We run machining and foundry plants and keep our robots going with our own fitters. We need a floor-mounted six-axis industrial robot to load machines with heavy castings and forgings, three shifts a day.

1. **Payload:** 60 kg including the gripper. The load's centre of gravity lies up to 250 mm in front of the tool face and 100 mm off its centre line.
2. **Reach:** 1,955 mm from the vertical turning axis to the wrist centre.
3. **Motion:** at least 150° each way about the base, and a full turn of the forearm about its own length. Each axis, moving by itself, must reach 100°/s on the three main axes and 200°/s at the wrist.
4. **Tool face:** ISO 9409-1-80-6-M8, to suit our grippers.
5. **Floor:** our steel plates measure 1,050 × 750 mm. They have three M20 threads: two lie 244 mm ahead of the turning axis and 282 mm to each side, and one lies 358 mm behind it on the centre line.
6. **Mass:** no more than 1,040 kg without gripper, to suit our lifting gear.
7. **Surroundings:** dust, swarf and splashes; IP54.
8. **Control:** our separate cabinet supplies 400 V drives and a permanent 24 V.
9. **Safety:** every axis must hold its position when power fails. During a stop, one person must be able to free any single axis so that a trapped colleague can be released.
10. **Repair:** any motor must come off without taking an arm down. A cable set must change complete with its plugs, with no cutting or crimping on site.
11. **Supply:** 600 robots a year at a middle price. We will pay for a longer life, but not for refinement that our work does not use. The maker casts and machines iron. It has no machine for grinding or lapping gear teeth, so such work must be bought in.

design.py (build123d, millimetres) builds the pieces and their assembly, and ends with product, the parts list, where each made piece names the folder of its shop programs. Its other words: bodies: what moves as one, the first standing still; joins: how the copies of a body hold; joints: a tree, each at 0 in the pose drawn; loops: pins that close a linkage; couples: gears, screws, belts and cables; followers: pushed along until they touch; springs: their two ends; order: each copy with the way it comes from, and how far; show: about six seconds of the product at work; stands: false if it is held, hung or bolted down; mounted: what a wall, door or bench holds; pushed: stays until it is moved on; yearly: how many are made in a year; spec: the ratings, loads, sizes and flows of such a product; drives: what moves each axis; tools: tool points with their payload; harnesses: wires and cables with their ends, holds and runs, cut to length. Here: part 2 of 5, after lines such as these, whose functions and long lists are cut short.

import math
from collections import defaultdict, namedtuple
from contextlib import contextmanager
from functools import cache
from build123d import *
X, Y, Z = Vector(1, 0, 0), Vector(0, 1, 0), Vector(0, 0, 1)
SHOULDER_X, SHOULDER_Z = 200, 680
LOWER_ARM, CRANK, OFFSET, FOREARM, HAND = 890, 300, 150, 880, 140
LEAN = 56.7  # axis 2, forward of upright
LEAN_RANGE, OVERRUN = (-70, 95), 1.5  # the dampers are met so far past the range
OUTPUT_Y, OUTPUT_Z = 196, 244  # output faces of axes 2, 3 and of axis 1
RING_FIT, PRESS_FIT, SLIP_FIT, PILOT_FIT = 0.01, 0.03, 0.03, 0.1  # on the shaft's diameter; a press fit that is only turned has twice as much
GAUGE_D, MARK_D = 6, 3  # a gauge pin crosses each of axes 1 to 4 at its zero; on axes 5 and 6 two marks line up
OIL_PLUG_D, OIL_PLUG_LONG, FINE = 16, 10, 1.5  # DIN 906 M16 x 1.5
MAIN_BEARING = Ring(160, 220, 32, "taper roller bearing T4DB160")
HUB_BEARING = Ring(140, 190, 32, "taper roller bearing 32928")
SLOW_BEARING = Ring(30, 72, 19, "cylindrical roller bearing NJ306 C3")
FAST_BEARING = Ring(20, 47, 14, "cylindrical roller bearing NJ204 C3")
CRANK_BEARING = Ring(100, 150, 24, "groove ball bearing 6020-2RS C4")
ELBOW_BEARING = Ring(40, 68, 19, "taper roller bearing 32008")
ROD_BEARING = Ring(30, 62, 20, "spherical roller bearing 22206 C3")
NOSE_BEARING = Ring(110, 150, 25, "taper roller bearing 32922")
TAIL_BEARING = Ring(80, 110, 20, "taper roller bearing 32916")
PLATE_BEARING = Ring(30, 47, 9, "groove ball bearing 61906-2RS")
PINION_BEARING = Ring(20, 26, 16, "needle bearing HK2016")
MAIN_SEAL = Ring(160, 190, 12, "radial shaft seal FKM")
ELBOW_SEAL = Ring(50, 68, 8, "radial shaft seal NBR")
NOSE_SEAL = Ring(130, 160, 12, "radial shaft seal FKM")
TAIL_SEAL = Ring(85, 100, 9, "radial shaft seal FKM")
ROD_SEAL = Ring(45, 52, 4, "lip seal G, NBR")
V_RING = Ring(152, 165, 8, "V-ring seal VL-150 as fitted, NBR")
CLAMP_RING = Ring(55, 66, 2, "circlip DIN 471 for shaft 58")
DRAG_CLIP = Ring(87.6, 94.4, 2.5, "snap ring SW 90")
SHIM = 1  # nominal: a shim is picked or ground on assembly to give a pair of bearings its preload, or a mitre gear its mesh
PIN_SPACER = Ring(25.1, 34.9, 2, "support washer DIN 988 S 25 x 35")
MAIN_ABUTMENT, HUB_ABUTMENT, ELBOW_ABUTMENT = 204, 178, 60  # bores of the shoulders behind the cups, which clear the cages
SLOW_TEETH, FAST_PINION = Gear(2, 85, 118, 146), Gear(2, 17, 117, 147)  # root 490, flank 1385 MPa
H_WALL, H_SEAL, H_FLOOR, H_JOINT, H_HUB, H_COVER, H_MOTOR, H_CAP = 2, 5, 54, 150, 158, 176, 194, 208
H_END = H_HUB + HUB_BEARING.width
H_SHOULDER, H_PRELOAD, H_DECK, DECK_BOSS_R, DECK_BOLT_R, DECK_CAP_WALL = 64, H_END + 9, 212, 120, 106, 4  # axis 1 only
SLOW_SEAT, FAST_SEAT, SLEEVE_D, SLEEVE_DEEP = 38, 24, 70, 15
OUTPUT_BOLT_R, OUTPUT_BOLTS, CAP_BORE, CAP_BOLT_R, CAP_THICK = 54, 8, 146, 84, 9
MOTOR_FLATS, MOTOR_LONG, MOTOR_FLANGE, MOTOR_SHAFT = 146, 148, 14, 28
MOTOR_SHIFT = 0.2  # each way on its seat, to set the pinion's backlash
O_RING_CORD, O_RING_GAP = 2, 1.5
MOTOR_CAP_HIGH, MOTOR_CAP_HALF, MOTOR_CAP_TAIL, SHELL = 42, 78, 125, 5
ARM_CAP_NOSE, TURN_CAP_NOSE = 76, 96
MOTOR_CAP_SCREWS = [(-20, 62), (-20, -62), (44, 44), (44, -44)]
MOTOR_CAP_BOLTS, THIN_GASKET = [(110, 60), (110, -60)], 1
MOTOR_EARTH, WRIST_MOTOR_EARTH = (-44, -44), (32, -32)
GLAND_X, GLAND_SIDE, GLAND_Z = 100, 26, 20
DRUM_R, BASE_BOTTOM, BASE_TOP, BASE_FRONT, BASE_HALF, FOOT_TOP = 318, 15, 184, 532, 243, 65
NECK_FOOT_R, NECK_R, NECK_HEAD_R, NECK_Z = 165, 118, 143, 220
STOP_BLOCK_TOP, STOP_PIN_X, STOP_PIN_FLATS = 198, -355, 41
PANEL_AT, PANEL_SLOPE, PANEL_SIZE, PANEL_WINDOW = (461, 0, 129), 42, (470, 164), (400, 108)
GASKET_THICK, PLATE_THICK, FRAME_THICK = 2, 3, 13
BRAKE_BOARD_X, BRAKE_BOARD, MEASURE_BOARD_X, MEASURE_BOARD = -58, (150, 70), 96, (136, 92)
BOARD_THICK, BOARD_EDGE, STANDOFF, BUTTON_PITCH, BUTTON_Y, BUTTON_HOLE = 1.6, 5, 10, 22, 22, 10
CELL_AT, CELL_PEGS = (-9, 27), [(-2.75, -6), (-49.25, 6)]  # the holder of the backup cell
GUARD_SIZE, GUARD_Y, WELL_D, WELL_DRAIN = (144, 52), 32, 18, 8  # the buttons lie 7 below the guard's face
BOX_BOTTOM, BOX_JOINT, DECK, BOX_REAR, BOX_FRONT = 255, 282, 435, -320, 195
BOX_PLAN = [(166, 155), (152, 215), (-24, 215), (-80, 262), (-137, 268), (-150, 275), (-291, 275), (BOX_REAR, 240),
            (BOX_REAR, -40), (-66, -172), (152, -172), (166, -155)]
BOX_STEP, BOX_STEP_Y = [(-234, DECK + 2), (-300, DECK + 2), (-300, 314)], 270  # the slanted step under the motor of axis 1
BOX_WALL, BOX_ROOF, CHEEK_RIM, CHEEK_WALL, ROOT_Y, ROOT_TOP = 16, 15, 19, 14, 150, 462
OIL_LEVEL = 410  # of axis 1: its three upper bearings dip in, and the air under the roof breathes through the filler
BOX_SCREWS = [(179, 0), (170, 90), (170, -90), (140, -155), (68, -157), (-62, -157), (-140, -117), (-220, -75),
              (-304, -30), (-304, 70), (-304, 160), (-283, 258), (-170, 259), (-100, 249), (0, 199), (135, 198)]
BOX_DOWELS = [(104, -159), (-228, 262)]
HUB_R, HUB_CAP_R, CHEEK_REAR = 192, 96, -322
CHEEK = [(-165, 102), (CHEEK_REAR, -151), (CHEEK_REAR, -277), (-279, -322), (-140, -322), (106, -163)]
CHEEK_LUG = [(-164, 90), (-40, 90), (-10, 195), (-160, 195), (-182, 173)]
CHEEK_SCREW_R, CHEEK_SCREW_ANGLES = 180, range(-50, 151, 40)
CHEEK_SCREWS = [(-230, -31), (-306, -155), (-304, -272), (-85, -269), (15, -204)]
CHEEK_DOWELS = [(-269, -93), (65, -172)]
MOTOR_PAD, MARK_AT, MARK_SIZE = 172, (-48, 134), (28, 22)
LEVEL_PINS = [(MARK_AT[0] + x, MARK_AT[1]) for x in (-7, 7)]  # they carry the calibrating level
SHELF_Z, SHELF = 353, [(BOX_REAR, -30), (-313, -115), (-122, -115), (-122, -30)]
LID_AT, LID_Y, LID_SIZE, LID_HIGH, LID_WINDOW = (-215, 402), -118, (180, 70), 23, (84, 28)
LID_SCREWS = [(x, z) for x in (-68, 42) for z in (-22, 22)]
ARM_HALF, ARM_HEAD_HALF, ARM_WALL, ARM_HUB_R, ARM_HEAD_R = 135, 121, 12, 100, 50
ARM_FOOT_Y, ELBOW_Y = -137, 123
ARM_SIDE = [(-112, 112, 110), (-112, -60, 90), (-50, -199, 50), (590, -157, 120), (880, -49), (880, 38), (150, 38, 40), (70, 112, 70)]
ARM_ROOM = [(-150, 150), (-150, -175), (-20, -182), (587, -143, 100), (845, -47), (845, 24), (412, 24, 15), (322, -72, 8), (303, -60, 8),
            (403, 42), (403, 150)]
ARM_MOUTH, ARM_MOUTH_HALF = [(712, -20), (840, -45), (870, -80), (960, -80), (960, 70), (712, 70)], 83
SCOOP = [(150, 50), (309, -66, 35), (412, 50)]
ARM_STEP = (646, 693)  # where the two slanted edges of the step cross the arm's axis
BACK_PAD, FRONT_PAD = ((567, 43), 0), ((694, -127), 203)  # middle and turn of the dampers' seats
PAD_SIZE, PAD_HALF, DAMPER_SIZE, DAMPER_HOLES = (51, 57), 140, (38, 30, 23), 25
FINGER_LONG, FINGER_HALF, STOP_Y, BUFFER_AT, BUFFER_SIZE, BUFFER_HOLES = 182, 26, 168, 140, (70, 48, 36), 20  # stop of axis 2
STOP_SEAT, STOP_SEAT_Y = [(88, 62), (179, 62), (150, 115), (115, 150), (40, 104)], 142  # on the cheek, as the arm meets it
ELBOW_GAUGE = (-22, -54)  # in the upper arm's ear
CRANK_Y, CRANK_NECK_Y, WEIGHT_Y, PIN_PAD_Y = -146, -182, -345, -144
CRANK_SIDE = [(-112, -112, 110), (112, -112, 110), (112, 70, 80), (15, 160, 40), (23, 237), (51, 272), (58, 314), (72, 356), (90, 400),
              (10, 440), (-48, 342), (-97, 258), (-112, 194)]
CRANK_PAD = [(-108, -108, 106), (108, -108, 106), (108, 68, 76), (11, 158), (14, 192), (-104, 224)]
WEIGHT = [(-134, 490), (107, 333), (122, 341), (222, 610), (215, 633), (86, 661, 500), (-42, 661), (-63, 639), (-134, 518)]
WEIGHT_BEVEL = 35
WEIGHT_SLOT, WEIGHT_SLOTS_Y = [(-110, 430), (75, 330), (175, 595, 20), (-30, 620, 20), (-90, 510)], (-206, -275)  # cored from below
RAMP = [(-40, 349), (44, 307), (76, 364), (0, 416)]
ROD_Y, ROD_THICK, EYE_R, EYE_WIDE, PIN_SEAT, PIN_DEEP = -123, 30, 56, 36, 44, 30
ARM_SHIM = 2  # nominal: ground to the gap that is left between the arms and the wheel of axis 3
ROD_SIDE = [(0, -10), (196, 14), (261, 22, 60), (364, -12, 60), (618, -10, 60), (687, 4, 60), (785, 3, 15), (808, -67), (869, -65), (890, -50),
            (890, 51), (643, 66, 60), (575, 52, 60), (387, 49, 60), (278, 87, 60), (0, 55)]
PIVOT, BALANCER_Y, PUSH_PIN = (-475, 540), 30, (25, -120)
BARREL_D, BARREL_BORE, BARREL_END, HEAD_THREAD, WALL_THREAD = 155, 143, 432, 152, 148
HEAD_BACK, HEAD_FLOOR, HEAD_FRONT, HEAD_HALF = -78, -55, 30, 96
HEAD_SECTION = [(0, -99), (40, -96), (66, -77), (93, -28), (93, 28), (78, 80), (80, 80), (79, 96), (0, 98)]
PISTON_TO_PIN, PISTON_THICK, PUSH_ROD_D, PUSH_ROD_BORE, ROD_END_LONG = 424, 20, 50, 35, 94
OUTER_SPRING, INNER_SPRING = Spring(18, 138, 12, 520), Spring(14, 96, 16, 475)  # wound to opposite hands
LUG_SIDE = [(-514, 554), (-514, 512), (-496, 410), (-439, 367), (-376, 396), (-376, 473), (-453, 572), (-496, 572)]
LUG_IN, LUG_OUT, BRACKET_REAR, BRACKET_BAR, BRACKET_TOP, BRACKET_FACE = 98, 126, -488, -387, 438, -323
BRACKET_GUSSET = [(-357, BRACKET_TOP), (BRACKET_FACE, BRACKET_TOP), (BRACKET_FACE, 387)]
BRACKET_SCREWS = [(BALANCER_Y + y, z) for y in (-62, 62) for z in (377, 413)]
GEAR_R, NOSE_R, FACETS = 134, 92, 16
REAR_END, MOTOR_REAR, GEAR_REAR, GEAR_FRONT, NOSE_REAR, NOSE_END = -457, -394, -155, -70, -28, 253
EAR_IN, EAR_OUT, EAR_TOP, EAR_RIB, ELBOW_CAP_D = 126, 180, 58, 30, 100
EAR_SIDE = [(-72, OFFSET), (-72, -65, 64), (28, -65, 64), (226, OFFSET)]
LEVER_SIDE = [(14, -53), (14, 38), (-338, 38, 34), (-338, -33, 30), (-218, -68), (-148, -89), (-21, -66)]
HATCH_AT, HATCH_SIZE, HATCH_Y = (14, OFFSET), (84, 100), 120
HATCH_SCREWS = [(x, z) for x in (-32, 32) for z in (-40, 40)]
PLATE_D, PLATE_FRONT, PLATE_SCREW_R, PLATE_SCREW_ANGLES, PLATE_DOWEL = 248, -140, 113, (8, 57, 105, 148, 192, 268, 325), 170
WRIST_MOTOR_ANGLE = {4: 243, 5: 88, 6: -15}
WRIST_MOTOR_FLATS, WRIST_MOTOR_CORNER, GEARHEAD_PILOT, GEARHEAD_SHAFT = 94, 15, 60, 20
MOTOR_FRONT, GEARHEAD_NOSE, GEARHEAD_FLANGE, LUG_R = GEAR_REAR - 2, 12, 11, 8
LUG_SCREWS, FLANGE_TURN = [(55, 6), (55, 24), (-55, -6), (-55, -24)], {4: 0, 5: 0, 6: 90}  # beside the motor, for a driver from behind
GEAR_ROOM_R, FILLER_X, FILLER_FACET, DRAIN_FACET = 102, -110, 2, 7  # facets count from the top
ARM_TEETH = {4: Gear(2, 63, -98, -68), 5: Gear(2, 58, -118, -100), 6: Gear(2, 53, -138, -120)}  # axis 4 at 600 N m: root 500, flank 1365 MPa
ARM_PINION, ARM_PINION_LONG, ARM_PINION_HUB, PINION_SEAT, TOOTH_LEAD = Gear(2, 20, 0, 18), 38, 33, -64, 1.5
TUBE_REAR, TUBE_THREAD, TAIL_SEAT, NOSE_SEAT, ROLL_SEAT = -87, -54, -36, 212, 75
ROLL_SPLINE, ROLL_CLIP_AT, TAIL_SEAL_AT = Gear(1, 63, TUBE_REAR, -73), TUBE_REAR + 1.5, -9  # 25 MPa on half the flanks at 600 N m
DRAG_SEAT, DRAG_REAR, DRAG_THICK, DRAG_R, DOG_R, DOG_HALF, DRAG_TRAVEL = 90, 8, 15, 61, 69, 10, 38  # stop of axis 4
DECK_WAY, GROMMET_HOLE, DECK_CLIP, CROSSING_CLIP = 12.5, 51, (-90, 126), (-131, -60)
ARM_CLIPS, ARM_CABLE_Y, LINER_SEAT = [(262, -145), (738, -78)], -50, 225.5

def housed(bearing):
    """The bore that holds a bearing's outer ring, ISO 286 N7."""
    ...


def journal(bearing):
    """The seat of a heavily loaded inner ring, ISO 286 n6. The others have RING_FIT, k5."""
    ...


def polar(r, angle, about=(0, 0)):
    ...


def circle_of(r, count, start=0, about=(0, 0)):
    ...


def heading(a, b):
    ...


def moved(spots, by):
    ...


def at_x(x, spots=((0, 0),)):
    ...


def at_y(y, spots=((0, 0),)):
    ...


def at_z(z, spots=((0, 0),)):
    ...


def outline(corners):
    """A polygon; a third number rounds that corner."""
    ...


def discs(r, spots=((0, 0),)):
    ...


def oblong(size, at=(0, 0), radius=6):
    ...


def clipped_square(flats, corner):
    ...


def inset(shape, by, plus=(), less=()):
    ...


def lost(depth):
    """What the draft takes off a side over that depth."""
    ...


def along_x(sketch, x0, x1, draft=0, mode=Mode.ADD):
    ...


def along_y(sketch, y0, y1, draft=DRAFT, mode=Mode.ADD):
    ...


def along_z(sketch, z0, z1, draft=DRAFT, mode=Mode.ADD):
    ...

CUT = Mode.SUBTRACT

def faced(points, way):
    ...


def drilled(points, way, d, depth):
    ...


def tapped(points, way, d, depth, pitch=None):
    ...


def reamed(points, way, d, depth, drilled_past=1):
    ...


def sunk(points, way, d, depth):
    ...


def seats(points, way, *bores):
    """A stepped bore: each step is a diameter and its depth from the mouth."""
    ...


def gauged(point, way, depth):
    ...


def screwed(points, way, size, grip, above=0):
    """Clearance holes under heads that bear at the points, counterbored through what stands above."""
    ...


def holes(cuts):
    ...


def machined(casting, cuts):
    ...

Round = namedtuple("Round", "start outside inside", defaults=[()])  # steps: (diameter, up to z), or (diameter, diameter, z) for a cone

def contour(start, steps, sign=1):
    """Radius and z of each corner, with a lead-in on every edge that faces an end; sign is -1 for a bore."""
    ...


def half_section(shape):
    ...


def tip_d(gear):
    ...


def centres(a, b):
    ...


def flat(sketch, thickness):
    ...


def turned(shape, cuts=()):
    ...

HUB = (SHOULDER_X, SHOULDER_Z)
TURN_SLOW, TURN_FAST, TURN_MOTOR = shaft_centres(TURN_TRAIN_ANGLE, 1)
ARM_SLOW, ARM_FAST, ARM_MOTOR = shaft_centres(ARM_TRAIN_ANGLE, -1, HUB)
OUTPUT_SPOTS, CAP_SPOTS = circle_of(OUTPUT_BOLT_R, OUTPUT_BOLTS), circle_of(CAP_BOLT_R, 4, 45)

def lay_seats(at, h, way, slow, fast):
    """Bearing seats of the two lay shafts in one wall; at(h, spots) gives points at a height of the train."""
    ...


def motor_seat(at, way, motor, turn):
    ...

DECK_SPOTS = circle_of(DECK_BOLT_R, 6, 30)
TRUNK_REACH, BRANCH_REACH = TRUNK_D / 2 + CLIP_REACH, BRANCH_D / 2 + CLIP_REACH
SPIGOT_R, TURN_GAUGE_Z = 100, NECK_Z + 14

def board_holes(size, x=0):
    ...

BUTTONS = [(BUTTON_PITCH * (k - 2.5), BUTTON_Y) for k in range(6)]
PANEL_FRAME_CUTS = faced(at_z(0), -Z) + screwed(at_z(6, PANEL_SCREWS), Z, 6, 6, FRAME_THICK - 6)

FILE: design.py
def panel_frame_casting():
    with BuildPart() as frame:
        along_z(oblong(PANEL_SIZE, radius=14), 0, FRAME_THICK, 35)
        along_z(oblong(PANEL_WINDOW), FRAME_THICK, 0, 3, CUT)
        along_z(oblong(GUARD_SIZE, (BRAKE_BOARD_X, GUARD_Y)), 0, FRAME_THICK, 3)
        for x, y in moved(BUTTONS, (BRAKE_BOARD_X, 0)):  # only a fingertip reaches a brake's button; each well drains downhill
            along_z(discs(WELL_D / 2, [(x, y)]), FRAME_THICK, 0, 3, CUT)
            along_z(oblong((WELL_DRAIN, WELL_D), (x, y - 0.7 * WELL_D), 2), FRAME_THICK, 0, 3, CUT)
    return frame.part


def make_panel_frame():
    return machined(panel_frame_casting(), PANEL_FRAME_CUTS)


def bare_board(size, pegs=()):
    with BuildPart() as board:
        with BuildSketch():
            Rectangle(*size)
            with Locations(*board_holes(size)):
                Circle(1.6, mode=CUT)
            if pegs:
                add(discs(1.32, pegs), mode=CUT)
        extrude(amount=BOARD_THICK)
    return board.part


def make_brake_release_board():
    return bare_board(BRAKE_BOARD)


def make_measurement_board():
    return bare_board(MEASURE_BOARD, moved(CELL_PEGS, CELL_AT))


# ======== Gearbox housing and its covers
def in_box(h, spots=((0, 0),)):
    return at_z(OUTPUT_Z + h, spots)


def in_cheek(side):
    return lambda h, spots: at_y(side * (OUTPUT_Y + h), spots)


CHEEK_SPOTS = moved([polar(CHEEK_SCREW_R, a) for a in CHEEK_SCREW_ANGLES] + CHEEK_SCREWS, HUB)
CHEEK_PINS = moved(CHEEK_DOWELS, HUB)
CHEEK_CLIP_X, CHEEK_CLIP_Y, CHEEK_CLIP_Z = SHOULDER_X + CHEEK_REAR - 2, 296, 450
CHEEK_SLOPE = heading(*CHEEK[:2])
FILL_AT = polar(1.5, CHEEK_SLOPE + 90, polar(180, CHEEK_SLOPE, moved(CHEEK, HUB)[0]))  # the oil stands over the main bearings' lowest rollers
HOUSING_PLUGS = ([(Vector(20, side * CHEEK_CLIP_Y, SHOULDER_Z + CHEEK[3][1] + 1), -Z) for side in (1, -1)]
                 + [(*at_y(side * CHEEK_CLIP_Y, [FILL_AT]), *at_y(0, [polar(1, CHEEK_SLOPE - 90)])) for side in (1, -1)]
                 + [(Vector(BOX_FRONT - 1.5, -45, OIL_LEVEL + 7), X)])
BREATHER_AT = Vector(130, -70, DECK)
STOP_LEANS = {1: LEAN_RANGE[0] - OVERRUN, -1: LEAN_RANGE[1] + OVERRUN}  # the arm's back and its front


def arm_at(lean):
    return Pos(SHOULDER_X, 0, SHOULDER_Z) * Rot(0, lean - 90, 0)


BUFFER_SEATS = [Plane(arm_at(lean) * Plane((BUFFER_AT, STOP_Y, side * STOP_SEAT[0][1]), X, Z * -side).location) for side, lean in STOP_LEANS.items()]
BUFFER_SPOTS = [(-BUFFER_HOLES, 0), (BUFFER_HOLES, 0)]
LEAN_GAUGE = STOP_LEANS[-1] + 45  # forward of upright, through the front stop's seat
LEAN_GAUGE_AT, LEAN_GAUGE_WAY = Vector(SHOULDER_X, STOP_Y, SHOULDER_Z), Z.rotate(Axis.Y, LEAN_GAUGE)


def oil_holes(plugs, deep=22):
    return [c for p, way in plugs for c in tapped([p], way, OIL_PLUG_D, deep, FINE)]


def cheek_cuts(side):
    at, way = in_cheek(side), Y * side
    return (faced(at(H_JOINT, [HUB]), way) + lay_seats(at, H_FLOOR, way, ARM_SLOW, ARM_FAST)
            + seats(at(H_FLOOR, [HUB]), way, (housed(MAIN_BEARING), MAIN_BEARING.width), (MAIN_ABUTMENT, MAIN_BEARING.width + 5),
                    (MAIN_SEAL.outside, H_FLOOR - H_SEAL))
            + tapped(at(H_JOINT, CHEEK_SPOTS), way, 10, 19) + reamed(at(H_JOINT, CHEEK_PINS), way, 10, 13))


# The taper bearings of axis 1 stand back to back, their load centres 182 apart; those of axes 2 and 3, which share the arms' moment, face to face.
HOUSING_CUTS = (faced(at_z(BOX_JOINT), -Z) + tapped(at_z(BOX_JOINT, BOX_SCREWS), -Z, 12, 25) + reamed(at_z(BOX_JOINT, BOX_DOWELS), -Z, 10, 13)
                + lay_seats(in_box, H_JOINT, -Z, TURN_SLOW, TURN_FAST) + motor_seat(in_box, Z, TURN_MOTOR, 45) + cheek_cuts(1) + cheek_cuts(-1)
                + faced(in_box(H_DECK), Z) + tapped(in_box(H_DECK, DECK_SPOTS), Z, 5, 10)
                + seats(in_box(H_DECK), Z, (housed(HUB_BEARING), H_DECK - H_HUB), (HUB_ABUTMENT, H_DECK - H_JOINT + 0.5))
                + faced(at_x(BRACKET_FACE), -X) + tapped(at_x(BRACKET_FACE, BRACKET_SCREWS), -X, 16, 31)
                + faced(at_y(LID_Y), -Y) + tapped(at_y(LID_Y, moved(LID_SCREWS, LID_AT)), -Y, 6, 12)
                + tapped(at_z(DECK, moved([DECK_CLIP], (0, -TRUNK_REACH)) + moved([CROSSING_CLIP], (-BRANCH_REACH, 0))), Z, 6, 11))
HOUSING_JIG = (oil_holes([*HOUSING_PLUGS, (BREATHER_AT, Z)], CHEEK_RIM + 5)
               + [c for p in BUFFER_SEATS for c in tapped([p.from_local_coords(s) for s in BUFFER_SPOTS], p.z_dir, 6, 14)]
               + sunk([LEAN_GAUGE_AT + LEAN_GAUGE_WAY * 188], LEAN_GAUGE_WAY, GAUGE_D + 2, 50) + gauged(LEAN_GAUGE_AT + LEAN_GAUGE_WAY * 138, LEAN_GAUGE_WAY, 36)
               + tapped(at_x(CHEEK_CLIP_X, [(s * CHEEK_CLIP_Y, CHEEK_CLIP_Z + BRANCH_REACH) for s in (1, -1)]), -X, 6, 12))


def box_plan():
    with BuildSketch() as plan:
        with BuildLine():
            Polyline(*BOX_PLAN)
            ThreePointArc(BOX_PLAN[-1], (BOX_FRONT, 0), BOX_PLAN[0])
        make_face()
    return plan.sketch


def cheek_side():
    return inset(discs(HUB_R + 3, [HUB]), 0, plus=[outline(moved(CHEEK, HUB))])


def bosses(hub_r, hub, slow, fast):
    return discs(hub_r, [hub]), discs(SLOW_BEARING.outside / 2 + 14, [slow]), discs(FAST_BEARING.outside / 2 + 12, [fast])


@cache
def box_room():
    """The oil room of axis 1"""
    with BuildPart() as room:
        along_z(inset(box_plan(), BOX_WALL), BOX_JOINT, DECK - BOX_ROOF)
        along_z(discs(tip_d(SLOW_TEETH) / 2 + 6, [TURN_SLOW]), BOX_JOINT, DECK - BOX_ROOF)
        along_z(discs(15, BOX_SCREWS + BOX_DOWELS), DECK, BOX_JOINT, mode=CUT)
        along_z(oblong((224, 224), moved([SHELF[2]], (-100, -100))[0], 12), DECK, SHELF_Z - 1, mode=CUT)  # the wall behind the lid's notch
        for boss in bosses(DECK_BOSS_R, (0, 0), TURN_SLOW, TURN_FAST):
            along_z(boss, DECK, OUTPUT_Z + H_JOINT, 3, CUT)
        along_z(discs(HUB_ABUTMENT / 2 - 3), BOX_JOINT, OUTPUT_Z + H_DECK, 0)
        along_z(oblong((MOTOR_FLATS, MOTOR_FLATS), TURN_MOTOR, 16), DECK, DECK - 27, 3, CUT)
        along_x(oblong((190, 100), (BALANCER_Y, SHELF_Z + 50)), BOX_REAR, BOX_REAR + 42, 0, CUT)
        along_y(oblong(LID_WINDOW, (LID_AT[0] - 13, LID_AT[1])), LID_Y, -30, 0)
    return room.part


@cache
def cheek_room(side):
    """The oil room of axis 2 or 3"""
    def y(h):
        return side * (OUTPUT_Y + h)
    with BuildPart() as room:
        along_y(inset(cheek_side(), CHEEK_RIM), y(H_JOINT), y(H_WALL + CHEEK_WALL))
        if side > 0:  # the wall round the oil room of axis 1
            along_z(box_plan(), BOX_JOINT, DECK, 0, CUT)
        for boss in bosses(124, HUB, ARM_SLOW, ARM_FAST):
            along_y(boss, y(H_WALL), y(H_FLOOR), mode=CUT)
        along_y(discs(13, CHEEK_SPOTS + CHEEK_PINS), y(0), y(H_JOINT), mode=CUT)
        along_y(discs(MAIN_SEAL.bore / 2 + 5, [HUB]), y(H_WALL), y(H_FLOOR), 0)
    return room.part


def housing_casting():
    with BuildPart() as housing:
        along_z(box_plan(), BOX_JOINT, DECK, 0)
        along_y(outline(BOX_STEP), BOX_STEP_Y + 6, BOX_STEP_Y, 3, CUT)
        along_z(outline([(BOX_REAR, SHELF[2][1]), (BOX_REAR, -OUTPUT_Y), (SHELF[2][0], -OUTPUT_Y), SHELF[2]]), SHELF_Z + 11, DECK, 0, CUT)
        along_z(outline(SHELF), SHELF_Z, DECK, 0)
        along_y(oblong((134, 62), (LID_AT[0] - 13, LID_AT[1] + 1)), SHELF[2][1], LID_Y)
        along_x(oblong((190, 76), (BALANCER_Y, SHELF_Z + 42)), BOX_REAR + 6, BRACKET_FACE)
        along_z(discs(DECK_BOSS_R), DECK, OUTPUT_Z + H_DECK, 0)
        for side, lean in STOP_LEANS.items():
            seat = outline([(x, side * z) for x, z in STOP_SEAT])
            along_y(Pos(*HUB) * Rot(0, 0, 90 - lean) * seat, OUTPUT_Y + H_WALL, STOP_SEAT_Y, 0)
        along_z(oblong((MOTOR_FLATS + 4, MOTOR_FLATS + 4), TURN_MOTOR, 16), DECK, OUTPUT_Z + H_MOTOR, 0)
        for side in (1, -1):
            wall = side * (OUTPUT_Y + H_WALL)
            along_y(cheek_side(), wall, side * (OUTPUT_Y + H_JOINT))
            along_y(inset(cheek_side(), 0, less=[oblong((900, 600), (0, ROOT_TOP + 300))]), wall, side * ROOT_Y, 0)
            along_y(outline(moved(CHEEK_LUG, HUB)), wall, wall + side * 70)
            along_x(oblong((26, 52), (side * CHEEK_CLIP_Y, CHEEK_CLIP_Z + 12)), CHEEK_CLIP_X + 8, CHEEK_CLIP_X)
            add(cheek_room(side), mode=CUT)
        add(box_room(), mode=CUT)
    return housing.part


def make_gearbox_housing():
    return machined(housing_casting(), HOUSING_CUTS + HOUSING_JIG)


SKIRT_Z, SKIRT_GAUGE = NECK_Z + 2, gauged((130, 0, TURN_GAUGE_Z), X, 21)
BOTTOM_COVER_HOLES = screwed(at_z(BOX_JOINT - 14, BOX_SCREWS), -Z, 12, 14, BOX_JOINT - 14 - BOX_BOTTOM)
BOTTOM_PLUG = [(Vector(-235, 20, BOX_BOTTOM), -Z)]
BOTTOM_COVER_CUTS = (faced(at_z(BOX_JOINT), Z) + lay_seats(in_box, H_FLOOR, Z, TURN_SLOW, TURN_FAST)
                     + faced(at_z(SKIRT_Z), -Z)
                     + seats(at_z(SKIRT_Z), -Z, (housed(MAIN_BEARING), OUTPUT_Z + H_FLOOR - SKIRT_Z))
                     + reamed(at_z(BOX_JOINT, BOX_DOWELS), Z, 10, 13) + BOTTOM_COVER_HOLES + oil_holes(BOTTOM_PLUG))


def bottom_cover_casting():
    floor = BOX_BOTTOM + 16
    with BuildPart() as cover:
        along_z(box_plan(), BOX_JOINT, BOX_BOTTOM)
        revolve(Plane.XZ * outline([(0, SKIRT_Z), (NECK_R, SKIRT_Z), (NECK_HEAD_R, BOX_BOTTOM), (0, BOX_BOTTOM)]), Axis.Z)
        along_z(inset(box_plan(), 29), BOX_JOINT, floor, 10, CUT)
        for boss in bosses(127, (0, 0), TURN_SLOW, TURN_FAST):
            along_z(boss, floor, OUTPUT_Z + H_FLOOR, 2)
        along_z(discs(123), OUTPUT_Z + H_FLOOR, OUTPUT_Z + H_SHOULDER, 15)  # the shoulder by which the robot stands on its lower cup
        along_z(discs(MAIN_ABUTMENT / 2), NECK_Z, OUTPUT_Z + H_SHOULDER, 0, CUT)
    return cover.part


def make_bottom_cover():
    return machined(bottom_cover_casting(), BOTTOM_COVER_CUTS + SKIRT_GAUGE)


def side_cover_cuts(side):
    at, way = in_cheek(side), Y * side
    return (faced(at(H_JOINT, [HUB]), -way) + reamed(at(H_JOINT, CHEEK_PINS), -way, 10, 13)
            + seats(at(H_JOINT, [HUB]), -way, (housed(HUB_BEARING), H_END - H_JOINT), (HUB_ABUTMENT, H_END - H_JOINT + 6))
            + lay_seats(at, H_JOINT, -way, ARM_SLOW, ARM_FAST) + motor_seat(at, way, ARM_MOTOR, 0) + faced(at(H_CAP, [HUB]), way)
            + seats(at(H_CAP, [HUB]), way, (CAP_BORE, H_CAP - H_END)) + tapped(at(H_CAP, moved(CAP_SPOTS, HUB)), way, 5, 8)
            + reamed(at(H_CAP, moved(LEVEL_PINS, HUB)), way, GAUGE_D, 8) * (side < 0)
            + screwed(at(H_JOINT + 14, CHEEK_SPOTS), way, 10, 14, H_MOTOR - H_JOINT - 14))


def side_cover_casting(side):
    joint, back, pad, top = (side * (OUTPUT_Y + h) for h in (H_JOINT, H_COVER, H_MOTOR, H_CAP))
    edge = lost(H_JOINT - H_WALL)
    with BuildPart() as cover:
        along_y(inset(cheek_side(), edge), joint, back)
        along_y(discs(HUB_R, [HUB]), back, top, math.degrees(math.atan2(HUB_R - HUB_CAP_R, H_CAP - H_COVER)))
        seat = Pos(*ARM_MOTOR) * Rot(0, 0, 45) * clipped_square(MOTOR_PAD, 26)
        along_y(seat, back, pad, 3)
        if side < 0:
            along_y(oblong(MARK_SIZE, moved([MARK_AT], HUB)[0], 3), back, top, 3)  # seat for the calibrating level
        along_y(inset(discs(HUB_R - 26, [HUB]), 0, less=[discs(116, [HUB]), discs(130, [ARM_SLOW])]), joint, joint + side * 14, 10, CUT)
    return cover.part


def make_left_cover():
    return machined(side_cover_casting(1), side_cover_cuts(1))


def make_right_cover():
    return machined(side_cover_casting(-1), side_cover_cuts(-1))


LID_HOLES = screwed(at_z(15, LID_SCREWS), Z, 6, 15, LID_HIGH - 15)
LID_CUTS = faced(at_z(0), -Z) + LID_HOLES


def lid_casting():
    end = -LID_SIZE[0] / 2
    with BuildPart() as lid:
        along_z(oblong(LID_SIZE, radius=3), 0, LID_HIGH, 2)
        along_y(outline([(end, LID_HIGH - 8), (end + 28, LID_HIGH), (end, LID_HIGH)]), -LID_SIZE[1], LID_SIZE[1], 0, CUT)
        along_z(oblong((LID_WINDOW[0], 44), (-13, 0), 10), 0, LID_HIGH - 8, 10, CUT)
    return lid.part


def make_inspection_lid():
    return machined(lid_casting(), LID_CUTS)


MOTOR_CAP_HOLES = screwed(at_z(30, MOTOR_CAP_SCREWS + MOTOR_CAP_BOLTS), Z, 5, 30 - PLATE_THICK, MOTOR_CAP_HIGH - 30)
ARM_CAP_CUTS = faced(at_z(PLATE_THICK), -Z) + MOTOR_CAP_HOLES
TURN_CAP_GLAND = Vector(-TURN_CAP_NOSE + 2, GLAND_SIDE, GLAND_Z + 2)
TURN_CAP_JIG = sunk([TURN_CAP_GLAND - X * 2], -X, 34, 2) + tapped([TURN_CAP_GLAND], -X, 25, 12, FINE)


def motor_cap_plan(nose):
    half, tail = MOTOR_CAP_HALF, MOTOR_CAP_TAIL
    return outline([(-nose, 30 - half, 8), (30 - nose, -half, 8), (tail - 20, -half, 8), (tail, 20 - half, 8),
                    (tail, half - 20, 8), (tail - 20, half, 8), (30 - nose, half, 8), (-nose, half - 30, 8)])


def motor_cap_casting(nose):
    with BuildPart() as cap:
        along_z(motor_cap_plan(nose), PLATE_THICK, MOTOR_CAP_HIGH, 1.5)
        along_z(inset(motor_cap_plan(nose), SHELL), PLATE_THICK, MOTOR_CAP_HIGH - SHELL, 2, CUT)
        along_z(discs(7, MOTOR_CAP_SCREWS), MOTOR_CAP_HIGH - SHELL, PLATE_THICK)
        for bolt in MOTOR_CAP_BOLTS:
            along_z(Pos(*bolt) * clipped_square(14, 4), MOTOR_CAP_HIGH - SHELL, PLATE_THICK)
        for x, y in MOTOR_CAP_SCREWS[:2]:
            along_z(oblong((SHELL, 14), (x, 1.1 * y), 1), MOTOR_CAP_HIGH - SHELL, PLATE_THICK, 0)
        if nose == TURN_CAP_NOSE:  # the boss of its gland
            along_z(oblong((8, 34), (7 - nose, GLAND_SIDE), 2), MOTOR_CAP_HIGH - SHELL, PLATE_THICK, 0)
    return cap.part


def make_arm_motor_cap():
    return machined(motor_cap_casting(ARM_CAP_NOSE), ARM_CAP_CUTS)


def make_turn_motor_cap():
    return machined(motor_cap_casting(TURN_CAP_NOSE), ARM_CAP_CUTS + TURN_CAP_JIG)


def cap_floor(nose, gland):
    with BuildPart() as floor:
        with BuildSketch():
            add(motor_cap_plan(nose))
            Circle(50, mode=CUT)
            with Locations(*MOTOR_CAP_SCREWS, *MOTOR_CAP_BOLTS):
                Circle(2.75, mode=CUT)
            with Locations(MOTOR_EARTH):
                Circle(3.3, mode=CUT)
            if gland:
                with Locations((GLAND_X, 0)):
                    Circle(12.6, mode=CUT)
        extrude(amount=PLATE_THICK)
    return floor.part


def make_arm_cap_floor():
    return cap_floor(ARM_CAP_NOSE, True)


def make_turn_cap_floor():
    return cap_floor(TURN_CAP_NOSE, False)


def cap_gasket(nose):
    window = inset(discs(52), 0, plus=[discs(16, [MOTOR_EARTH]), oblong((80, 40), (GLAND_X - 21, 0), 16)])
    return flat(inset(motor_cap_plan(nose), 0, less=[window, discs(2.75, MOTOR_CAP_SCREWS + MOTOR_CAP_BOLTS)]), THIN_GASKET)


def make_arm_cap_gasket():
    return cap_gasket(ARM_CAP_NOSE)


def make_turn_cap_gasket():
    return cap_gasket(TURN_CAP_NOSE)


def make_main_motor_gasket():
    return flat(inset(discs(MOTOR_FLATS / 2), 0, less=[discs(50), discs(2.75, MOTOR_CAP_SCREWS), discs(3.3, [MOTOR_EARTH])]), THIN_GASKET)


# ======== Lower arm
def pad_plane(pad, y=0):
    (x, z), turn = pad
    return Plane((x, y, z), X.rotate(Axis.Y, -turn), Z.rotate(Axis.Y, -turn))


DAMPER_SEATS = [pad_plane(BACK_PAD, ROD_Y + 20), pad_plane(BACK_PAD, -ROD_Y - 20), pad_plane(FRONT_PAD)]
DAMPER_SPOTS = [(0, -DAMPER_HOLES), (0, DAMPER_HOLES)]
ELBOW = (LOWER_ARM, 0)
PUSH_PIN_D, PUSH_PIN_HEAD, PUSH_PIN_LONG, PUSH_GAP = 25, 28, 147, 12
LOWER_ARM_CUTS = (faced(at_y(OUTPUT_Y), Y) + seats(at_y(OUTPUT_Y), Y, (SLEEVE_D, SLEEVE_DEEP)) + tapped(at_y(OUTPUT_Y, OUTPUT_SPOTS), Y, 16, 34)
                  + reamed(at_y(ARM_HALF, [PUSH_PIN]), Y, PUSH_PIN_D, PUSH_PIN_LONG + 2)
                  + faced(at_y(ARM_FOOT_Y), -Y) + seats(at_y(ARM_FOOT_Y), -Y, (housed(CRANK_BEARING), CRANK_BEARING.width))
                  + [c for s in (1, -1) for c in faced(at_y(s * ELBOW_Y, [ELBOW]), Y * s)
                     + seats(at_y(s * ELBOW_Y, [ELBOW]), Y * s, (housed(ELBOW_BEARING), 29), (ELBOW_ABUTMENT, 33))])

LOWER_ARM_JIG = ([c for p in DAMPER_SEATS for c in tapped([p.from_local_coords(s) for s in DAMPER_SPOTS], p.z_dir, 6, 11)]
                 + tapped([Vector(x, ARM_CABLE_Y + TRUNK_REACH, z) for x, z in ARM_CLIPS], Z, 6, 12)
                 + reamed(at_y(ARM_HALF, [PUSH_PIN]), Y, PUSH_PIN_HEAD, ARM_HALF - BALANCER_Y - PUSH_GAP + 2, 0)
                 + gauged(Y * STOP_Y + X.rotate(Axis.Y, LEAN_GAUGE) * 93, X.rotate(Axis.Y, LEAN_GAUGE), 13)
                 + gauged((LOWER_ARM + ELBOW_GAUGE[1], ARM_HEAD_HALF, -ELBOW_GAUGE[0]), Y, 7))


@cache
def lower_arm_room():
    """The hollow of the lower arm, open at the back of its foot and of its head"""
    inside, head = ARM_HALF - ARM_WALL, ARM_HEAD_HALF - ARM_WALL
    lug = outline(moved([(-32, 32, 30), (-45, -75), (80, -75), (32, 32, 30)], PUSH_PIN))
    with BuildPart() as room:
        for side in (1, -1):
            along_y(outline(ARM_ROOM), 0, side * inside)
            along_z(outline([(560, side * inside), (620, side * head), (LOWER_ARM, side * head), (LOWER_ARM, side * inside)]), -200, 200, 0, CUT)
            along_y(discs(ARM_HEAD_R + 4, [ELBOW]), side * ARM_MOUTH_HALF, side * inside, 0, CUT)
            along_y(outline(ARM_MOUTH), 0, side * ARM_MOUTH_HALF)
        along_y(outline(SCOOP), inside - 1, ARM_HALF)
        along_y(discs(ARM_HUB_R - 5), -inside, ARM_FOOT_Y + 34, 3, CUT)
        along_y(discs(66), ARM_FOOT_Y, ARM_HALF + 12, 0)
        along_y(lug, BALANCER_Y + PUSH_GAP, BALANCER_Y + PUSH_GAP + 30, 0, CUT)
        along_y(discs(28, [PUSH_PIN]), BALANCER_Y + PUSH_GAP, inside, 0, CUT)
        along_y(lug, BALANCER_Y - PUSH_GAP, ARM_HALF - PUSH_PIN_LONG, 0, CUT)
        for x, z in ARM_CLIPS:
            along_z(oblong((24, 52), (x, ARM_CABLE_Y + 8)), z, z - 30, 0, CUT)
    return room.part


def lower_arm_casting():
    step = Plane((0, 0, 0), Vector(1, 0, 1), Vector(-1, 0, 1))
    low, high = (s / math.sqrt(2) for s in ARM_STEP)
    with BuildPart() as arm:
        for side in (1, -1):
            along_y(outline(ARM_SIDE), 0, side * ARM_HALF)
            extrude(step * outline([(low, side * ARM_HALF), (high, side * ARM_HEAD_HALF), (LOWER_ARM, side * ARM_HEAD_HALF),
                                    (LOWER_ARM, side * ARM_HALF)]), LOWER_ARM, both=True, mode=CUT)
            along_y(discs(ARM_HEAD_R + 1, [ELBOW]), 0, side * ELBOW_Y)
            for at, turn in (BACK_PAD, FRONT_PAD):
                along_y(Pos(*at) * Rot(0, 0, turn) * oblong(PAD_SIZE, (0, lost(PAD_HALF) - PAD_SIZE[1] / 2), 5), 0, side * PAD_HALF)
        along_y(discs(ARM_HUB_R), ARM_HALF, OUTPUT_Y, 14)
        along_y(oblong((FINGER_LONG, 2 * FINGER_HALF), (FINGER_LONG / 2, 0)), ARM_HALF, OUTPUT_Y - 5)
        along_y(discs(ARM_HUB_R - 5), -ARM_HALF, ARM_FOOT_Y)
        add(lower_arm_room(), mode=CUT)
    return arm.part


def lower_arm_faced():
    """The draft is milled off the dampers' seats."""
    with BuildPart() as arm:
        add(lower_arm_casting())
        for pad in (BACK_PAD, FRONT_PAD):
            extrude(pad_plane(pad) * oblong((PAD_SIZE[0] + 2, 2 * PAD_HALF + 20)), 4, mode=CUT)
    return arm.part


def make_lower_arm():
    return machined(lower_arm_faced(), LOWER_ARM_CUTS + LOWER_ARM_JIG)


ELBOW_FACE = EAR_OUT + 2
ELBOW_SHAFT = Round(ELBOW_Y - 29, [(journal(ELBOW_BEARING), ELBOW_Y - 10 + SHIM), (ELBOW_SEAL.bore - SLIP_FIT, ELBOW_FACE),
                                   (ELBOW_CAP_D, ELBOW_FACE + 12)])
ELBOW_SPOTS = circle_of(38, 4, 45)
ELBOW_HOLES = screwed(at_z(ELBOW_FACE + 5, ELBOW_SPOTS), Z, 6, 5, 7)


def make_elbow_shaft():
    return turned(ELBOW_SHAFT, ELBOW_HOLES)


# ======== Parallel arm and tie rod
JOURNAL_SEAT, JOURNAL_DEEP = 80, 22
CRANK_FACE, PIN_GROOVE_Y, PIN_GROOVE_D = ARM_SHIM - OUTPUT_Y, PIN_PAD_Y - PIN_DEEP / 2, PIN_SEAT - 6
CRANK_SET_SCREW = drilled([Vector(57, PIN_GROOVE_Y, CRANK)], X, 9, 15) + tapped([Vector(42, PIN_GROOVE_Y, CRANK)], X, 8, 23)
PARALLEL_ARM_CUTS = (faced(at_y(PIN_PAD_Y), Y) + seats(at_y(PIN_PAD_Y, [(0, CRANK)]), Y, (PIN_SEAT, PIN_DEEP + 1))
                     + seats(at_y(PIN_PAD_Y), Y, (JOURNAL_SEAT, JOURNAL_DEEP + 1))
                     + faced(at_y(CRANK_FACE), -Y) + seats(at_y(CRANK_FACE), -Y, (SLEEVE_D, SLEEVE_DEEP - ARM_SHIM))
                     + tapped(at_y(CRANK_FACE, OUTPUT_SPOTS), -Y, 16, 32))
CRANK_JOURNAL = Round(PIN_PAD_Y - JOURNAL_DEEP, [(JOURNAL_SEAT + 2 * PRESS_FIT, PIN_PAD_Y), (V_RING.bore, ARM_FOOT_Y - 2), (112, ARM_FOOT_Y),
                      (journal(CRANK_BEARING), ARM_FOOT_Y + CRANK_BEARING.width)], [(50, ARM_FOOT_Y + CRANK_BEARING.width)])
EYE_IN, EYE_OUT = ROD_Y - EYE_WIDE / 2, ROD_Y + EYE_WIDE / 2
ROD_SEAT = EYE_IN + 4
ROD_NUT = ROD_SEAT + ROD_BEARING.width
EYES = [(0, 0), ELBOW]
TIE_ROD_CUTS = faced(at_y(EYE_IN), -Y) + faced(at_y(EYE_OUT), Y) + seats(at_y(EYE_IN, EYES), -Y, (ROD_SEAL.outside, 6)) \
    + seats(at_y(EYE_OUT, EYES), Y, (housed(ROD_BEARING), EYE_OUT - ROD_SEAT))
ROD_PIN = Round(PIN_PAD_Y - PIN_DEEP, [(PIN_SEAT + 2 * PRESS_FIT, PIN_GROOVE_Y - 3), (PIN_GROOVE_D, PIN_GROOVE_Y + 3),
                                       (PIN_SEAT + 2 * PRESS_FIT, PIN_PAD_Y), (56, PIN_PAD_Y + 2), (ROD_SEAL.bore, ROD_SEAT - 1), (38, ROD_SEAT),
                                       (journal(ROD_BEARING), ROD_NUT - 2), (27.6, ROD_NUT + 1), (30, ROD_NUT + 10)])
EYE_CAP = Round(ROD_NUT, [(housed(ROD_BEARING) + 2 * PRESS_FIT, EYE_OUT), (2 * EYE_R - 1, EYE_OUT + 4)], [(54, EYE_OUT), (0, EYE_OUT + 4)])


def parallel_arm_casting():
    bevel = WEIGHT_Y + WEIGHT_BEVEL
    low = Vector(RAMP[0][0], CRANK_NECK_Y, RAMP[0][1])
    across = Vector(RAMP[1][0], CRANK_NECK_Y, RAMP[1][1]) - low
    rise = Vector(RAMP[3][0], -OUTPUT_Y - 2, RAMP[3][1]) - low
    with BuildPart() as ramp:
        along_y(outline(RAMP), CRANK_NECK_Y + 1, -OUTPUT_Y - 4)
        split(bisect_by=Plane(low, across, across.cross(rise)), keep=Keep.BOTTOM)
    with BuildPart() as arm:
        along_y(outline(WEIGHT), CRANK_Y, WEIGHT_Y)
        rim = WEIGHT[6][1] - lost(CRANK_Y - bevel)
        revolve(Plane.YZ * outline([(bevel + 20, rim + 20), (WEIGHT_Y, rim - WEIGHT_BEVEL), (WEIGHT_Y, rim + 20)]), Axis.Y, mode=CUT)
        for y in WEIGHT_SLOTS_Y:
            along_y(outline(WEIGHT_SLOT), y, y - 16, 0, CUT)
        along_y(outline(CRANK_SIDE), CRANK_Y, CRANK_NECK_Y)
        along_y(outline(CRANK_PAD), CRANK_NECK_Y, CRANK_NECK_Y - 8, 24)
        along_y(discs(85), CRANK_NECK_Y, CRANK_FACE, 3)
        along_y(outline(CRANK_PAD), CRANK_Y, PIN_PAD_Y)
        along_y(discs(32, [(0, CRANK)]), CRANK_Y, PIN_PAD_Y)
        add(ramp.part)
    return arm.part


def make_parallel_arm():
    return machined(parallel_arm_casting(), PARALLEL_ARM_CUTS + CRANK_SET_SCREW)


def make_arm_shim():
    return flat(inset(discs(MAIN_BEARING.bore / 2), 0, less=[discs(SLEEVE_D / 2 + 0.5), discs(9, OUTPUT_SPOTS)]), ARM_SHIM)


def make_crank_journal():
    return turned(CRANK_JOURNAL)


def tie_rod_casting():
    with BuildPart() as rod:
        for side in (1, -1):
            along_y(outline(ROD_SIDE), ROD_Y, ROD_Y + side * ROD_THICK / 2, 2)
            along_y(discs(EYE_R, EYES), ROD_Y, ROD_Y + side * EYE_WIDE / 2, 1.5)
    return rod.part


def make_tie_rod():
    return machined(tie_rod_casting(), TIE_ROD_CUTS)


def make_rod_pin():
    return turned(ROD_PIN)


def make_eye_cap():
    return turned(EYE_CAP)


# ======== Balancer: its springs push on a pin ahead of axis 2
LOWER = arm_at(LEAN)
PIVOT_AT = Vector(PIVOT[0], BALANCER_Y, PIVOT[1])
PUSH_AT = (LOWER * Pos(PUSH_PIN[0], BALANCER_Y, PUSH_PIN[1])).position
PISTON_AT = (PUSH_AT - PIVOT_AT).length - PISTON_TO_PIN
SPRING_FITTED = round(PISTON_AT - HEAD_FLOOR, 2)
TRUNNION_D, BUSH_D, BUSH_LONG, GUIDE_D, GUIDE_END = 30, 34, 15, 30, 470
BRACKET_HOLES = screwed(at_x(BRACKET_BAR + 2, BRACKET_SCREWS), -X, 16, BRACKET_FACE - BRACKET_BAR - 2, 2)
STOP_SHANK_D, STOP_SHANK_LONG = 36, 42
STOP_SCREW_HOLE = screwed(at_z(BRACKET_TOP - 9, [(STOP_PIN_X, 0)]), Z, 8, BRACKET_TOP - 9 - SHELF_Z - STOP_SHANK_LONG, 9)
BRACKET_CUTS = (faced(at_x(BRACKET_FACE), X) + BRACKET_HOLES + STOP_SCREW_HOLE
                + seats(at_z(SHELF_Z, [(STOP_PIN_X, 0)]), -Z, (STOP_SHANK_D, STOP_SHANK_LONG + 1))
                + [c for s in (1, -1) for c in seats(at_y(BALANCER_Y + s * LUG_OUT, [PIVOT]), Y * s, (TRUNNION_D, LUG_OUT - LUG_IN))])
HEAD_MOUTH = Round(2, [(2 * HEAD_HALF, HEAD_FRONT)], [(HEAD_THREAD + 1, 7), (HEAD_THREAD, HEAD_FRONT)])
HEAD_CUTS = (seats(at_z(HEAD_MOUTH.start), Z, (BARREL_BORE + 1, HEAD_MOUTH.start - HEAD_FLOOR)) + seats(at_z(HEAD_FLOOR), Z, (GUIDE_D - 1, 15))
             + [c for s in (1, -1) for c in faced(at_x(s * HEAD_HALF), X * s) + seats(at_x(s * HEAD_HALF), X * s, (BUSH_D, BUSH_LONG))])
BARREL = Round(8, [(HEAD_THREAD, HEAD_FRONT - 4), (HEAD_THREAD - 3, HEAD_FRONT), (BARREL_D, BARREL_END)],
               [(BARREL_BORE, BARREL_END - 25), (WALL_THREAD + 1, BARREL_END - 20), (WALL_THREAD, BARREL_END)])
END_WALL = Round(BARREL_END - 18, [(WALL_THREAD, BARREL_END - 4), (WALL_THREAD - 3, BARREL_END), (BARREL_D, BARREL_END + 8)], [(58, BARREL_END + 8)])
GUIDE_RING = Round(BARREL_END - 22, [(66, BARREL_END - 18), (57.95, BARREL_END + 8), (CLAMP_RING.bore, BARREL_END + 10), (57.95, BARREL_END + 14)],
                   [(PUSH_ROD_D + 0.15, BARREL_END + 14)])
PISTON = Round(0, [(BARREL_BORE - 2, PISTON_THICK)], [(45, PISTON_THICK)])
PLUG_AT = PISTON_TO_PIN - 75
PUSH_ROD = Round(0, [(45 + 2 * PRESS_FIT, PISTON_THICK), (PUSH_ROD_D, PLUG_AT)], [(PUSH_ROD_BORE, PLUG_AT - 27), (36, PLUG_AT)])
ROD_PLUG = Round(PLUG_AT - 25, [(36 + 2 * PRESS_FIT, PLUG_AT), (PUSH_ROD_D - 1, PLUG_AT + 15)])
ROD_PLUG_THREAD = tapped(at_z(PLUG_AT + 15), Z, 24, 44, 2)
GUIDE_TUBE = Round(HEAD_FLOOR - 15, [(GUIDE_D - 1 + 2 * PRESS_FIT, HEAD_FLOOR + 1), (GUIDE_D, GUIDE_END - 25), (28 + 2 * PRESS_FIT, GUIDE_END)], [(22, GUIDE_END)])
GUIDE_BUSH = Round(GUIDE_END - 25, [(PUSH_ROD_BORE - 0.3, GUIDE_END)], [(28, GUIDE_END)])
TRUNNION_PIN = Round(HEAD_HALF - BUSH_LONG + 0.2, [(TRUNNION_D - 0.05, LUG_IN), (TRUNNION_D + 2 * PRESS_FIT, LUG_OUT)])
PULLER_THREAD = tapped(at_z(LUG_OUT), Z, 10, 15)
BALANCER_PIN = Round(ARM_HALF - PUSH_PIN_LONG, [(PUSH_PIN_D + RING_FIT, BALANCER_Y + PUSH_GAP - PIN_SPACER.width), (PUSH_PIN_HEAD - 0.5, ARM_HALF - 60),
                                                (PUSH_PIN_HEAD + PRESS_FIT, ARM_HALF)])
PIN_PULLER_THREAD = tapped(at_z(ARM_HALF), Z, 12, 20)
END_WALL_HOLES = drilled(at_z(BARREL_END + 8, circle_of(55, 2)), Z, 10, 11)  # for a pin spanner
ROD_PLUG_HOLES = [c for way in (X, Y, -X, -Y) for c in drilled([way * PUSH_ROD_D / 2 + Z * (PLUG_AT + 7.5)], way, 6, 6)]  # for a hook spanner
BARREL_HOLES = [c for way in (Y, -Y) for c in drilled([way * BARREL_D / 2 + Z * (HEAD_FRONT + 12)], way, 6, 2)]  # for a hook spanner
STOP_PIN = Round(BASE_TOP + 4, [(STOP_PIN_FLATS - 1, NECK_Z), (STOP_PIN_FLATS + 8, SHELF_Z), (STOP_SHANK_D - SLIP_FIT, SHELF_Z + STOP_SHANK_LONG)])
STOP_PIN_THREAD = tapped(at_z(SHELF_Z + STOP_SHANK_LONG), Z, 8, 14)


def bracket_casting():
    side_view = outline([(BRACKET_REAR, SHELF_Z), (BRACKET_FACE, SHELF_Z), (BRACKET_FACE, BRACKET_TOP), (BRACKET_REAR, BRACKET_TOP)])
    with BuildPart() as bracket:
        along_y(side_view, BALANCER_Y - LUG_OUT + 8, BALANCER_Y + LUG_OUT - 8, 0)
        along_z(oblong((200, 2 * LUG_IN), (BRACKET_BAR - 100, BALANCER_Y), 12), SHELF_Z, BRACKET_TOP, 0, CUT)
        for side in (1, -1):
            along_y(outline(LUG_SIDE), BALANCER_Y + side * LUG_IN, BALANCER_Y + side * LUG_OUT, 2)
        along_y(outline(BRACKET_GUSSET), BALANCER_Y - LUG_OUT + 8, BALANCER_Y - LUG_OUT, 0)
    return bracket.part


def make_balancer_bracket():
    return machined(bracket_casting(), BRACKET_CUTS)


def head_casting():
    with BuildPart() as head:
        along_z(outline(HEAD_SECTION + [(-x, y) for x, y in HEAD_SECTION[-2:0:-1]]), HEAD_FRONT, HEAD_BACK)
        along_x(oblong((52, HEAD_FRONT + 26), (0, (HEAD_FRONT - 26) / 2), 3), -HEAD_HALF, HEAD_HALF)
    return head.part


def make_balancer_head():
    mouth = contour(HEAD_MOUTH.start, HEAD_MOUTH.inside, -1)[1:]
    with BuildPart() as head:
        add(head_casting())
        revolve(Plane.XZ * outline([(0, HEAD_MOUTH.start), (mouth[0][0], HEAD_MOUTH.start), *mouth, (0, HEAD_FRONT)]), Axis.Z, mode=CUT)
        holes(HEAD_CUTS)
    return head.part


def make_balancer_barrel():
    return turned(BARREL, BARREL_HOLES)


def make_end_wall():
    return turned(END_WALL, END_WALL_HOLES)


def make_guide_ring():
    return turned(GUIDE_RING)


def make_piston():
    return turned(PISTON)


def make_push_rod():
    return turned(PUSH_ROD)


def make_rod_plug():
    return turned(ROD_PLUG, ROD_PLUG_THREAD + ROD_PLUG_HOLES)


def make_guide_tube():
    return turned(GUIDE_TUBE)


def make_guide_bush():
    return turned(GUIDE_BUSH)


def make_trunnion_pin():
    return turned(TRUNNION_PIN, PULLER_THREAD)


def make_balancer_pin():
    return turned(BALANCER_PIN, PIN_PULLER_THREAD)


def plain_ring(bore, outside, width):
    with BuildPart() as ring:
        with BuildSketch():
            Circle(outside / 2)
            Circle(bore / 2, mode=CUT)
        extrude(amount=width)
    return ring.part


def make_outer_spring():
    return plain_ring(OUTER_SPRING.outer - 2 * OUTER_SPRING.wire, OUTER_SPRING.outer, SPRING_FITTED)


def make_inner_spring():
    return plain_ring(INNER_SPRING.outer - 2 * INNER_SPRING.wire, INNER_SPRING.outer, SPRING_FITTED)


def make_stop_pin():
    with BuildPart() as pin:
        revolve(half_section(STOP_PIN), Axis.Z)
        with BuildSketch(Plane.XY.offset(BASE_TOP)):
            RegularPolygon(STOP_PIN_FLATS / 2, 6, major_radius=False)
        extrude(amount=SHELF_Z, mode=Mode.INTERSECT)
        holes(STOP_PIN_THREAD)
    return pin.part


# ======== Upper arm; its round pieces have z along the forearm, measured from the elbow
def on_axis(x, spots=((0, 0),)):
    """Points of the arm housing, from spots round the forearm's axis."""
    return [Vector(x, -b, OFFSET + a) for a, b in spots]


WRIST_MOTOR_AT = {axis: polar(centres(ARM_TEETH[axis], ARM_PINION), -angle) for axis, angle in WRIST_MOTOR_ANGLE.items()}
LUG_SPOTS = {axis: [polar(math.hypot(*s), heading((0, 0), s) + FLANGE_TURN[axis], at) for s in LUG_SCREWS] for axis, at in WRIST_MOTOR_AT.items()}
MOTOR_REAR_SPOTS = [(32, 32), (-32, -32)]
REAR_SPOTS = [s for at in WRIST_MOTOR_AT.values() for s in moved(MOTOR_REAR_SPOTS, at)]
REAR_EARTH, = moved([WRIST_MOTOR_EARTH], WRIST_MOTOR_AT[5])
PLATE_SPOTS, PLATE_PIN = [polar(PLATE_SCREW_R, -a) for a in PLATE_SCREW_ANGLES], [polar(PLATE_SCREW_R, -PLATE_DOWEL)]
ARM_PLUG = [(Vector(169, NOSE_R + 2, OFFSET - 5), Y)]  # for the gauge pin, and for the grease of the nose bearing
# Filled with the forearm level, the gear room keeps a cushion of air over its filler, and all three wheels dip in any pose.
GEAR_ROOM_PLUGS = [(on_axis(FILLER_X)[0] + way * GEAR_R * math.cos(math.pi / FACETS), way)
                   for way in (Z.rotate(Axis.X, -360 * (facet + 0.5) / FACETS) for facet in (FILLER_FACET, DRAIN_FACET))]
ARM_HOUSING_CUTS = (faced(on_axis(GEAR_REAR), -X) + seats(on_axis(GEAR_REAR), -X, (PLATE_D, PLATE_FRONT - GEAR_REAR))
                    + seats(on_axis(TAIL_SEAT), -X, (housed(TAIL_BEARING), TAIL_BEARING.width), (104, TAIL_SEAL_AT - TAIL_SEAT),
                            (TAIL_SEAL.outside, TAIL_SEAL_AT + TAIL_SEAL.width - TAIL_SEAT))
                    + seats(on_axis(PINION_SEAT, [WRIST_MOTOR_AT[4]]), -X, (housed(PINION_BEARING), PINION_BEARING.width + 1))
                    + tapped(on_axis(PLATE_FRONT, PLATE_SPOTS), -X, 8, 16) + reamed(on_axis(PLATE_FRONT, PLATE_PIN), -X, 6, 9)
                    + faced(on_axis(NOSE_END), X) + seats(on_axis(NOSE_END), X, (NOSE_SEAL.outside, 13), (housed(NOSE_BEARING), NOSE_END - NOSE_SEAT))
                    + [c for s in (1, -1) for c in faced(at_y(s * ELBOW_FACE), Y * s) + seats(at_y(s * ELBOW_FACE), Y * s, (ELBOW_SEAL.bore, ELBOW_FACE - EAR_IN))
                       + tapped(at_y(s * ELBOW_FACE, ELBOW_SPOTS), Y * s, 6, 13)]
                    + faced(at_y(PIN_PAD_Y), Y) + seats(at_y(PIN_PAD_Y, [(-CRANK, 0)]), Y, (PIN_SEAT, PIN_DEEP + 1))
                    + tapped(at_y(HATCH_Y, moved(HATCH_SCREWS, HATCH_AT)), Y, 6, 12) + seats(at_y(HATCH_Y, [HATCH_AT]), Y, (44, 8), (30, 48)))
ARM_HOUSING_JIG = (oil_holes(ARM_PLUG) + oil_holes(GEAR_ROOM_PLUGS, 28) + gauged(at_y(EAR_OUT, [ELBOW_GAUGE])[0], Y, EAR_OUT - EAR_IN + 1)
                   + tapped([Vector(LEVER_SIDE[2][0], PIN_GROOVE_Y, 0)], -X, 8, 19))
DRAG_AT, DRAG_FRONT = DRAG_REAR + DRAG_THICK / 2, DRAG_REAR + DRAG_THICK + 0.2
DRAG_CLIP_AT = DRAG_REAR - 0.2 - DRAG_CLIP.width
ROLL_STOP_TOP = HATCH_Y + 0.75 * GASKET_THICK  # the hatch meets it when its gasket is squeezed by a quarter
ROLL_STOP = Round(DRAG_R + 1, [(16, 72), (30 - PILOT_FIT, HATCH_Y - 8), (43, ROLL_STOP_TOP)])
ROLL_STOP_THREAD = tapped(at_z(ROLL_STOP_TOP), Z, 8, 12)  # for a puller
MOTOR_PLATE = Round(MOTOR_FRONT, [(PLATE_D - 1.5 * PILOT_FIT, PLATE_FRONT)],
                    [(0, PLATE_FRONT - PLATE_BEARING.width - 2), (40, PLATE_FRONT - PLATE_BEARING.width), (housed(PLATE_BEARING), PLATE_FRONT)])
PLATE_HOLES = screwed(at_z(PLATE_FRONT - 6, PLATE_SPOTS), -Z, 8, 6, PLATE_FRONT - 6 - MOTOR_FRONT)
# Motors 5 and 6 shift on their seats to set the backlash; motor 4 settles where the needle bearing of its pinion puts it.
MOTOR_PLATE_CUTS = (seats(at_z(MOTOR_FRONT, WRIST_MOTOR_AT.values()), -Z, (GEARHEAD_PILOT + 2 * MOTOR_SHIFT, GEARHEAD_NOSE + O_RING_GAP),
                          (tip_d(ARM_PINION) + 6, PLATE_FRONT - MOTOR_FRONT))
                    + tapped(at_z(MOTOR_FRONT, sum(LUG_SPOTS.values(), [])), -Z, 8, 11) + PLATE_HOLES + reamed(at_z(PLATE_FRONT, PLATE_PIN), Z, 6, 9))
REAR_COVER_HOLES = screwed(at_z(MOTOR_REAR - 50, REAR_SPOTS), -Z, 5, 50 - PLATE_THICK, MOTOR_REAR - 50 - REAR_END)
REAR_COVER_CUTS = faced(at_z(MOTOR_REAR - PLATE_THICK), Z) + REAR_COVER_HOLES


@cache
def arm_housing_room():
    """The oil room of the wrist drives and the way of the tube"""
    with BuildPart() as room:
        revolve(Plane.XY.offset(OFFSET) * outline([(GEAR_REAR, 0), (GEAR_REAR, GEAR_ROOM_R), (PINION_SEAT, GEAR_ROOM_R, 3), (TAIL_SEAT, 72, 5), (TAIL_SEAT, 48),
                (DRAG_REAR - 4, 48), (DRAG_REAR - 4, 76, 4), (NOSE_SEAT - 24, 76, 8), (NOSE_SEAT - 12, 70), (NOSE_END, 70),
                (NOSE_END, 0)]), Axis((0, 0, OFFSET), X))
        boss, = on_axis(PINION_SEAT, [WRIST_MOTOR_AT[4]])
        along_x(discs(tip_d(ARM_PINION) / 2 + 4, [(boss.Y, boss.Z)]), GEAR_REAR, PINION_SEAT)
        along_x(discs(22, [(boss.Y, boss.Z)]), PINION_SEAT, TAIL_SEAT, 0, CUT)
    return room.part


def ear_rib(side):
    """It runs along the ear's front edge to the middle of the nose."""
    edge = [corner[:2] for corner in EAR_SIDE[2:]]
    with BuildPart() as rib:
        along_y(outline(edge + moved(edge[::-1], (-EAR_RIB, 0))), 0, side * EAR_OUT)
        along_x(outline([(0, EAR_TOP + 2), (side * (EAR_OUT - 1), EAR_TOP + 2), (side * (NOSE_R - 1), OFFSET), (0, OFFSET)]), GEAR_REAR, NOSE_END, 0, Mode.INTERSECT)
    return rib.part
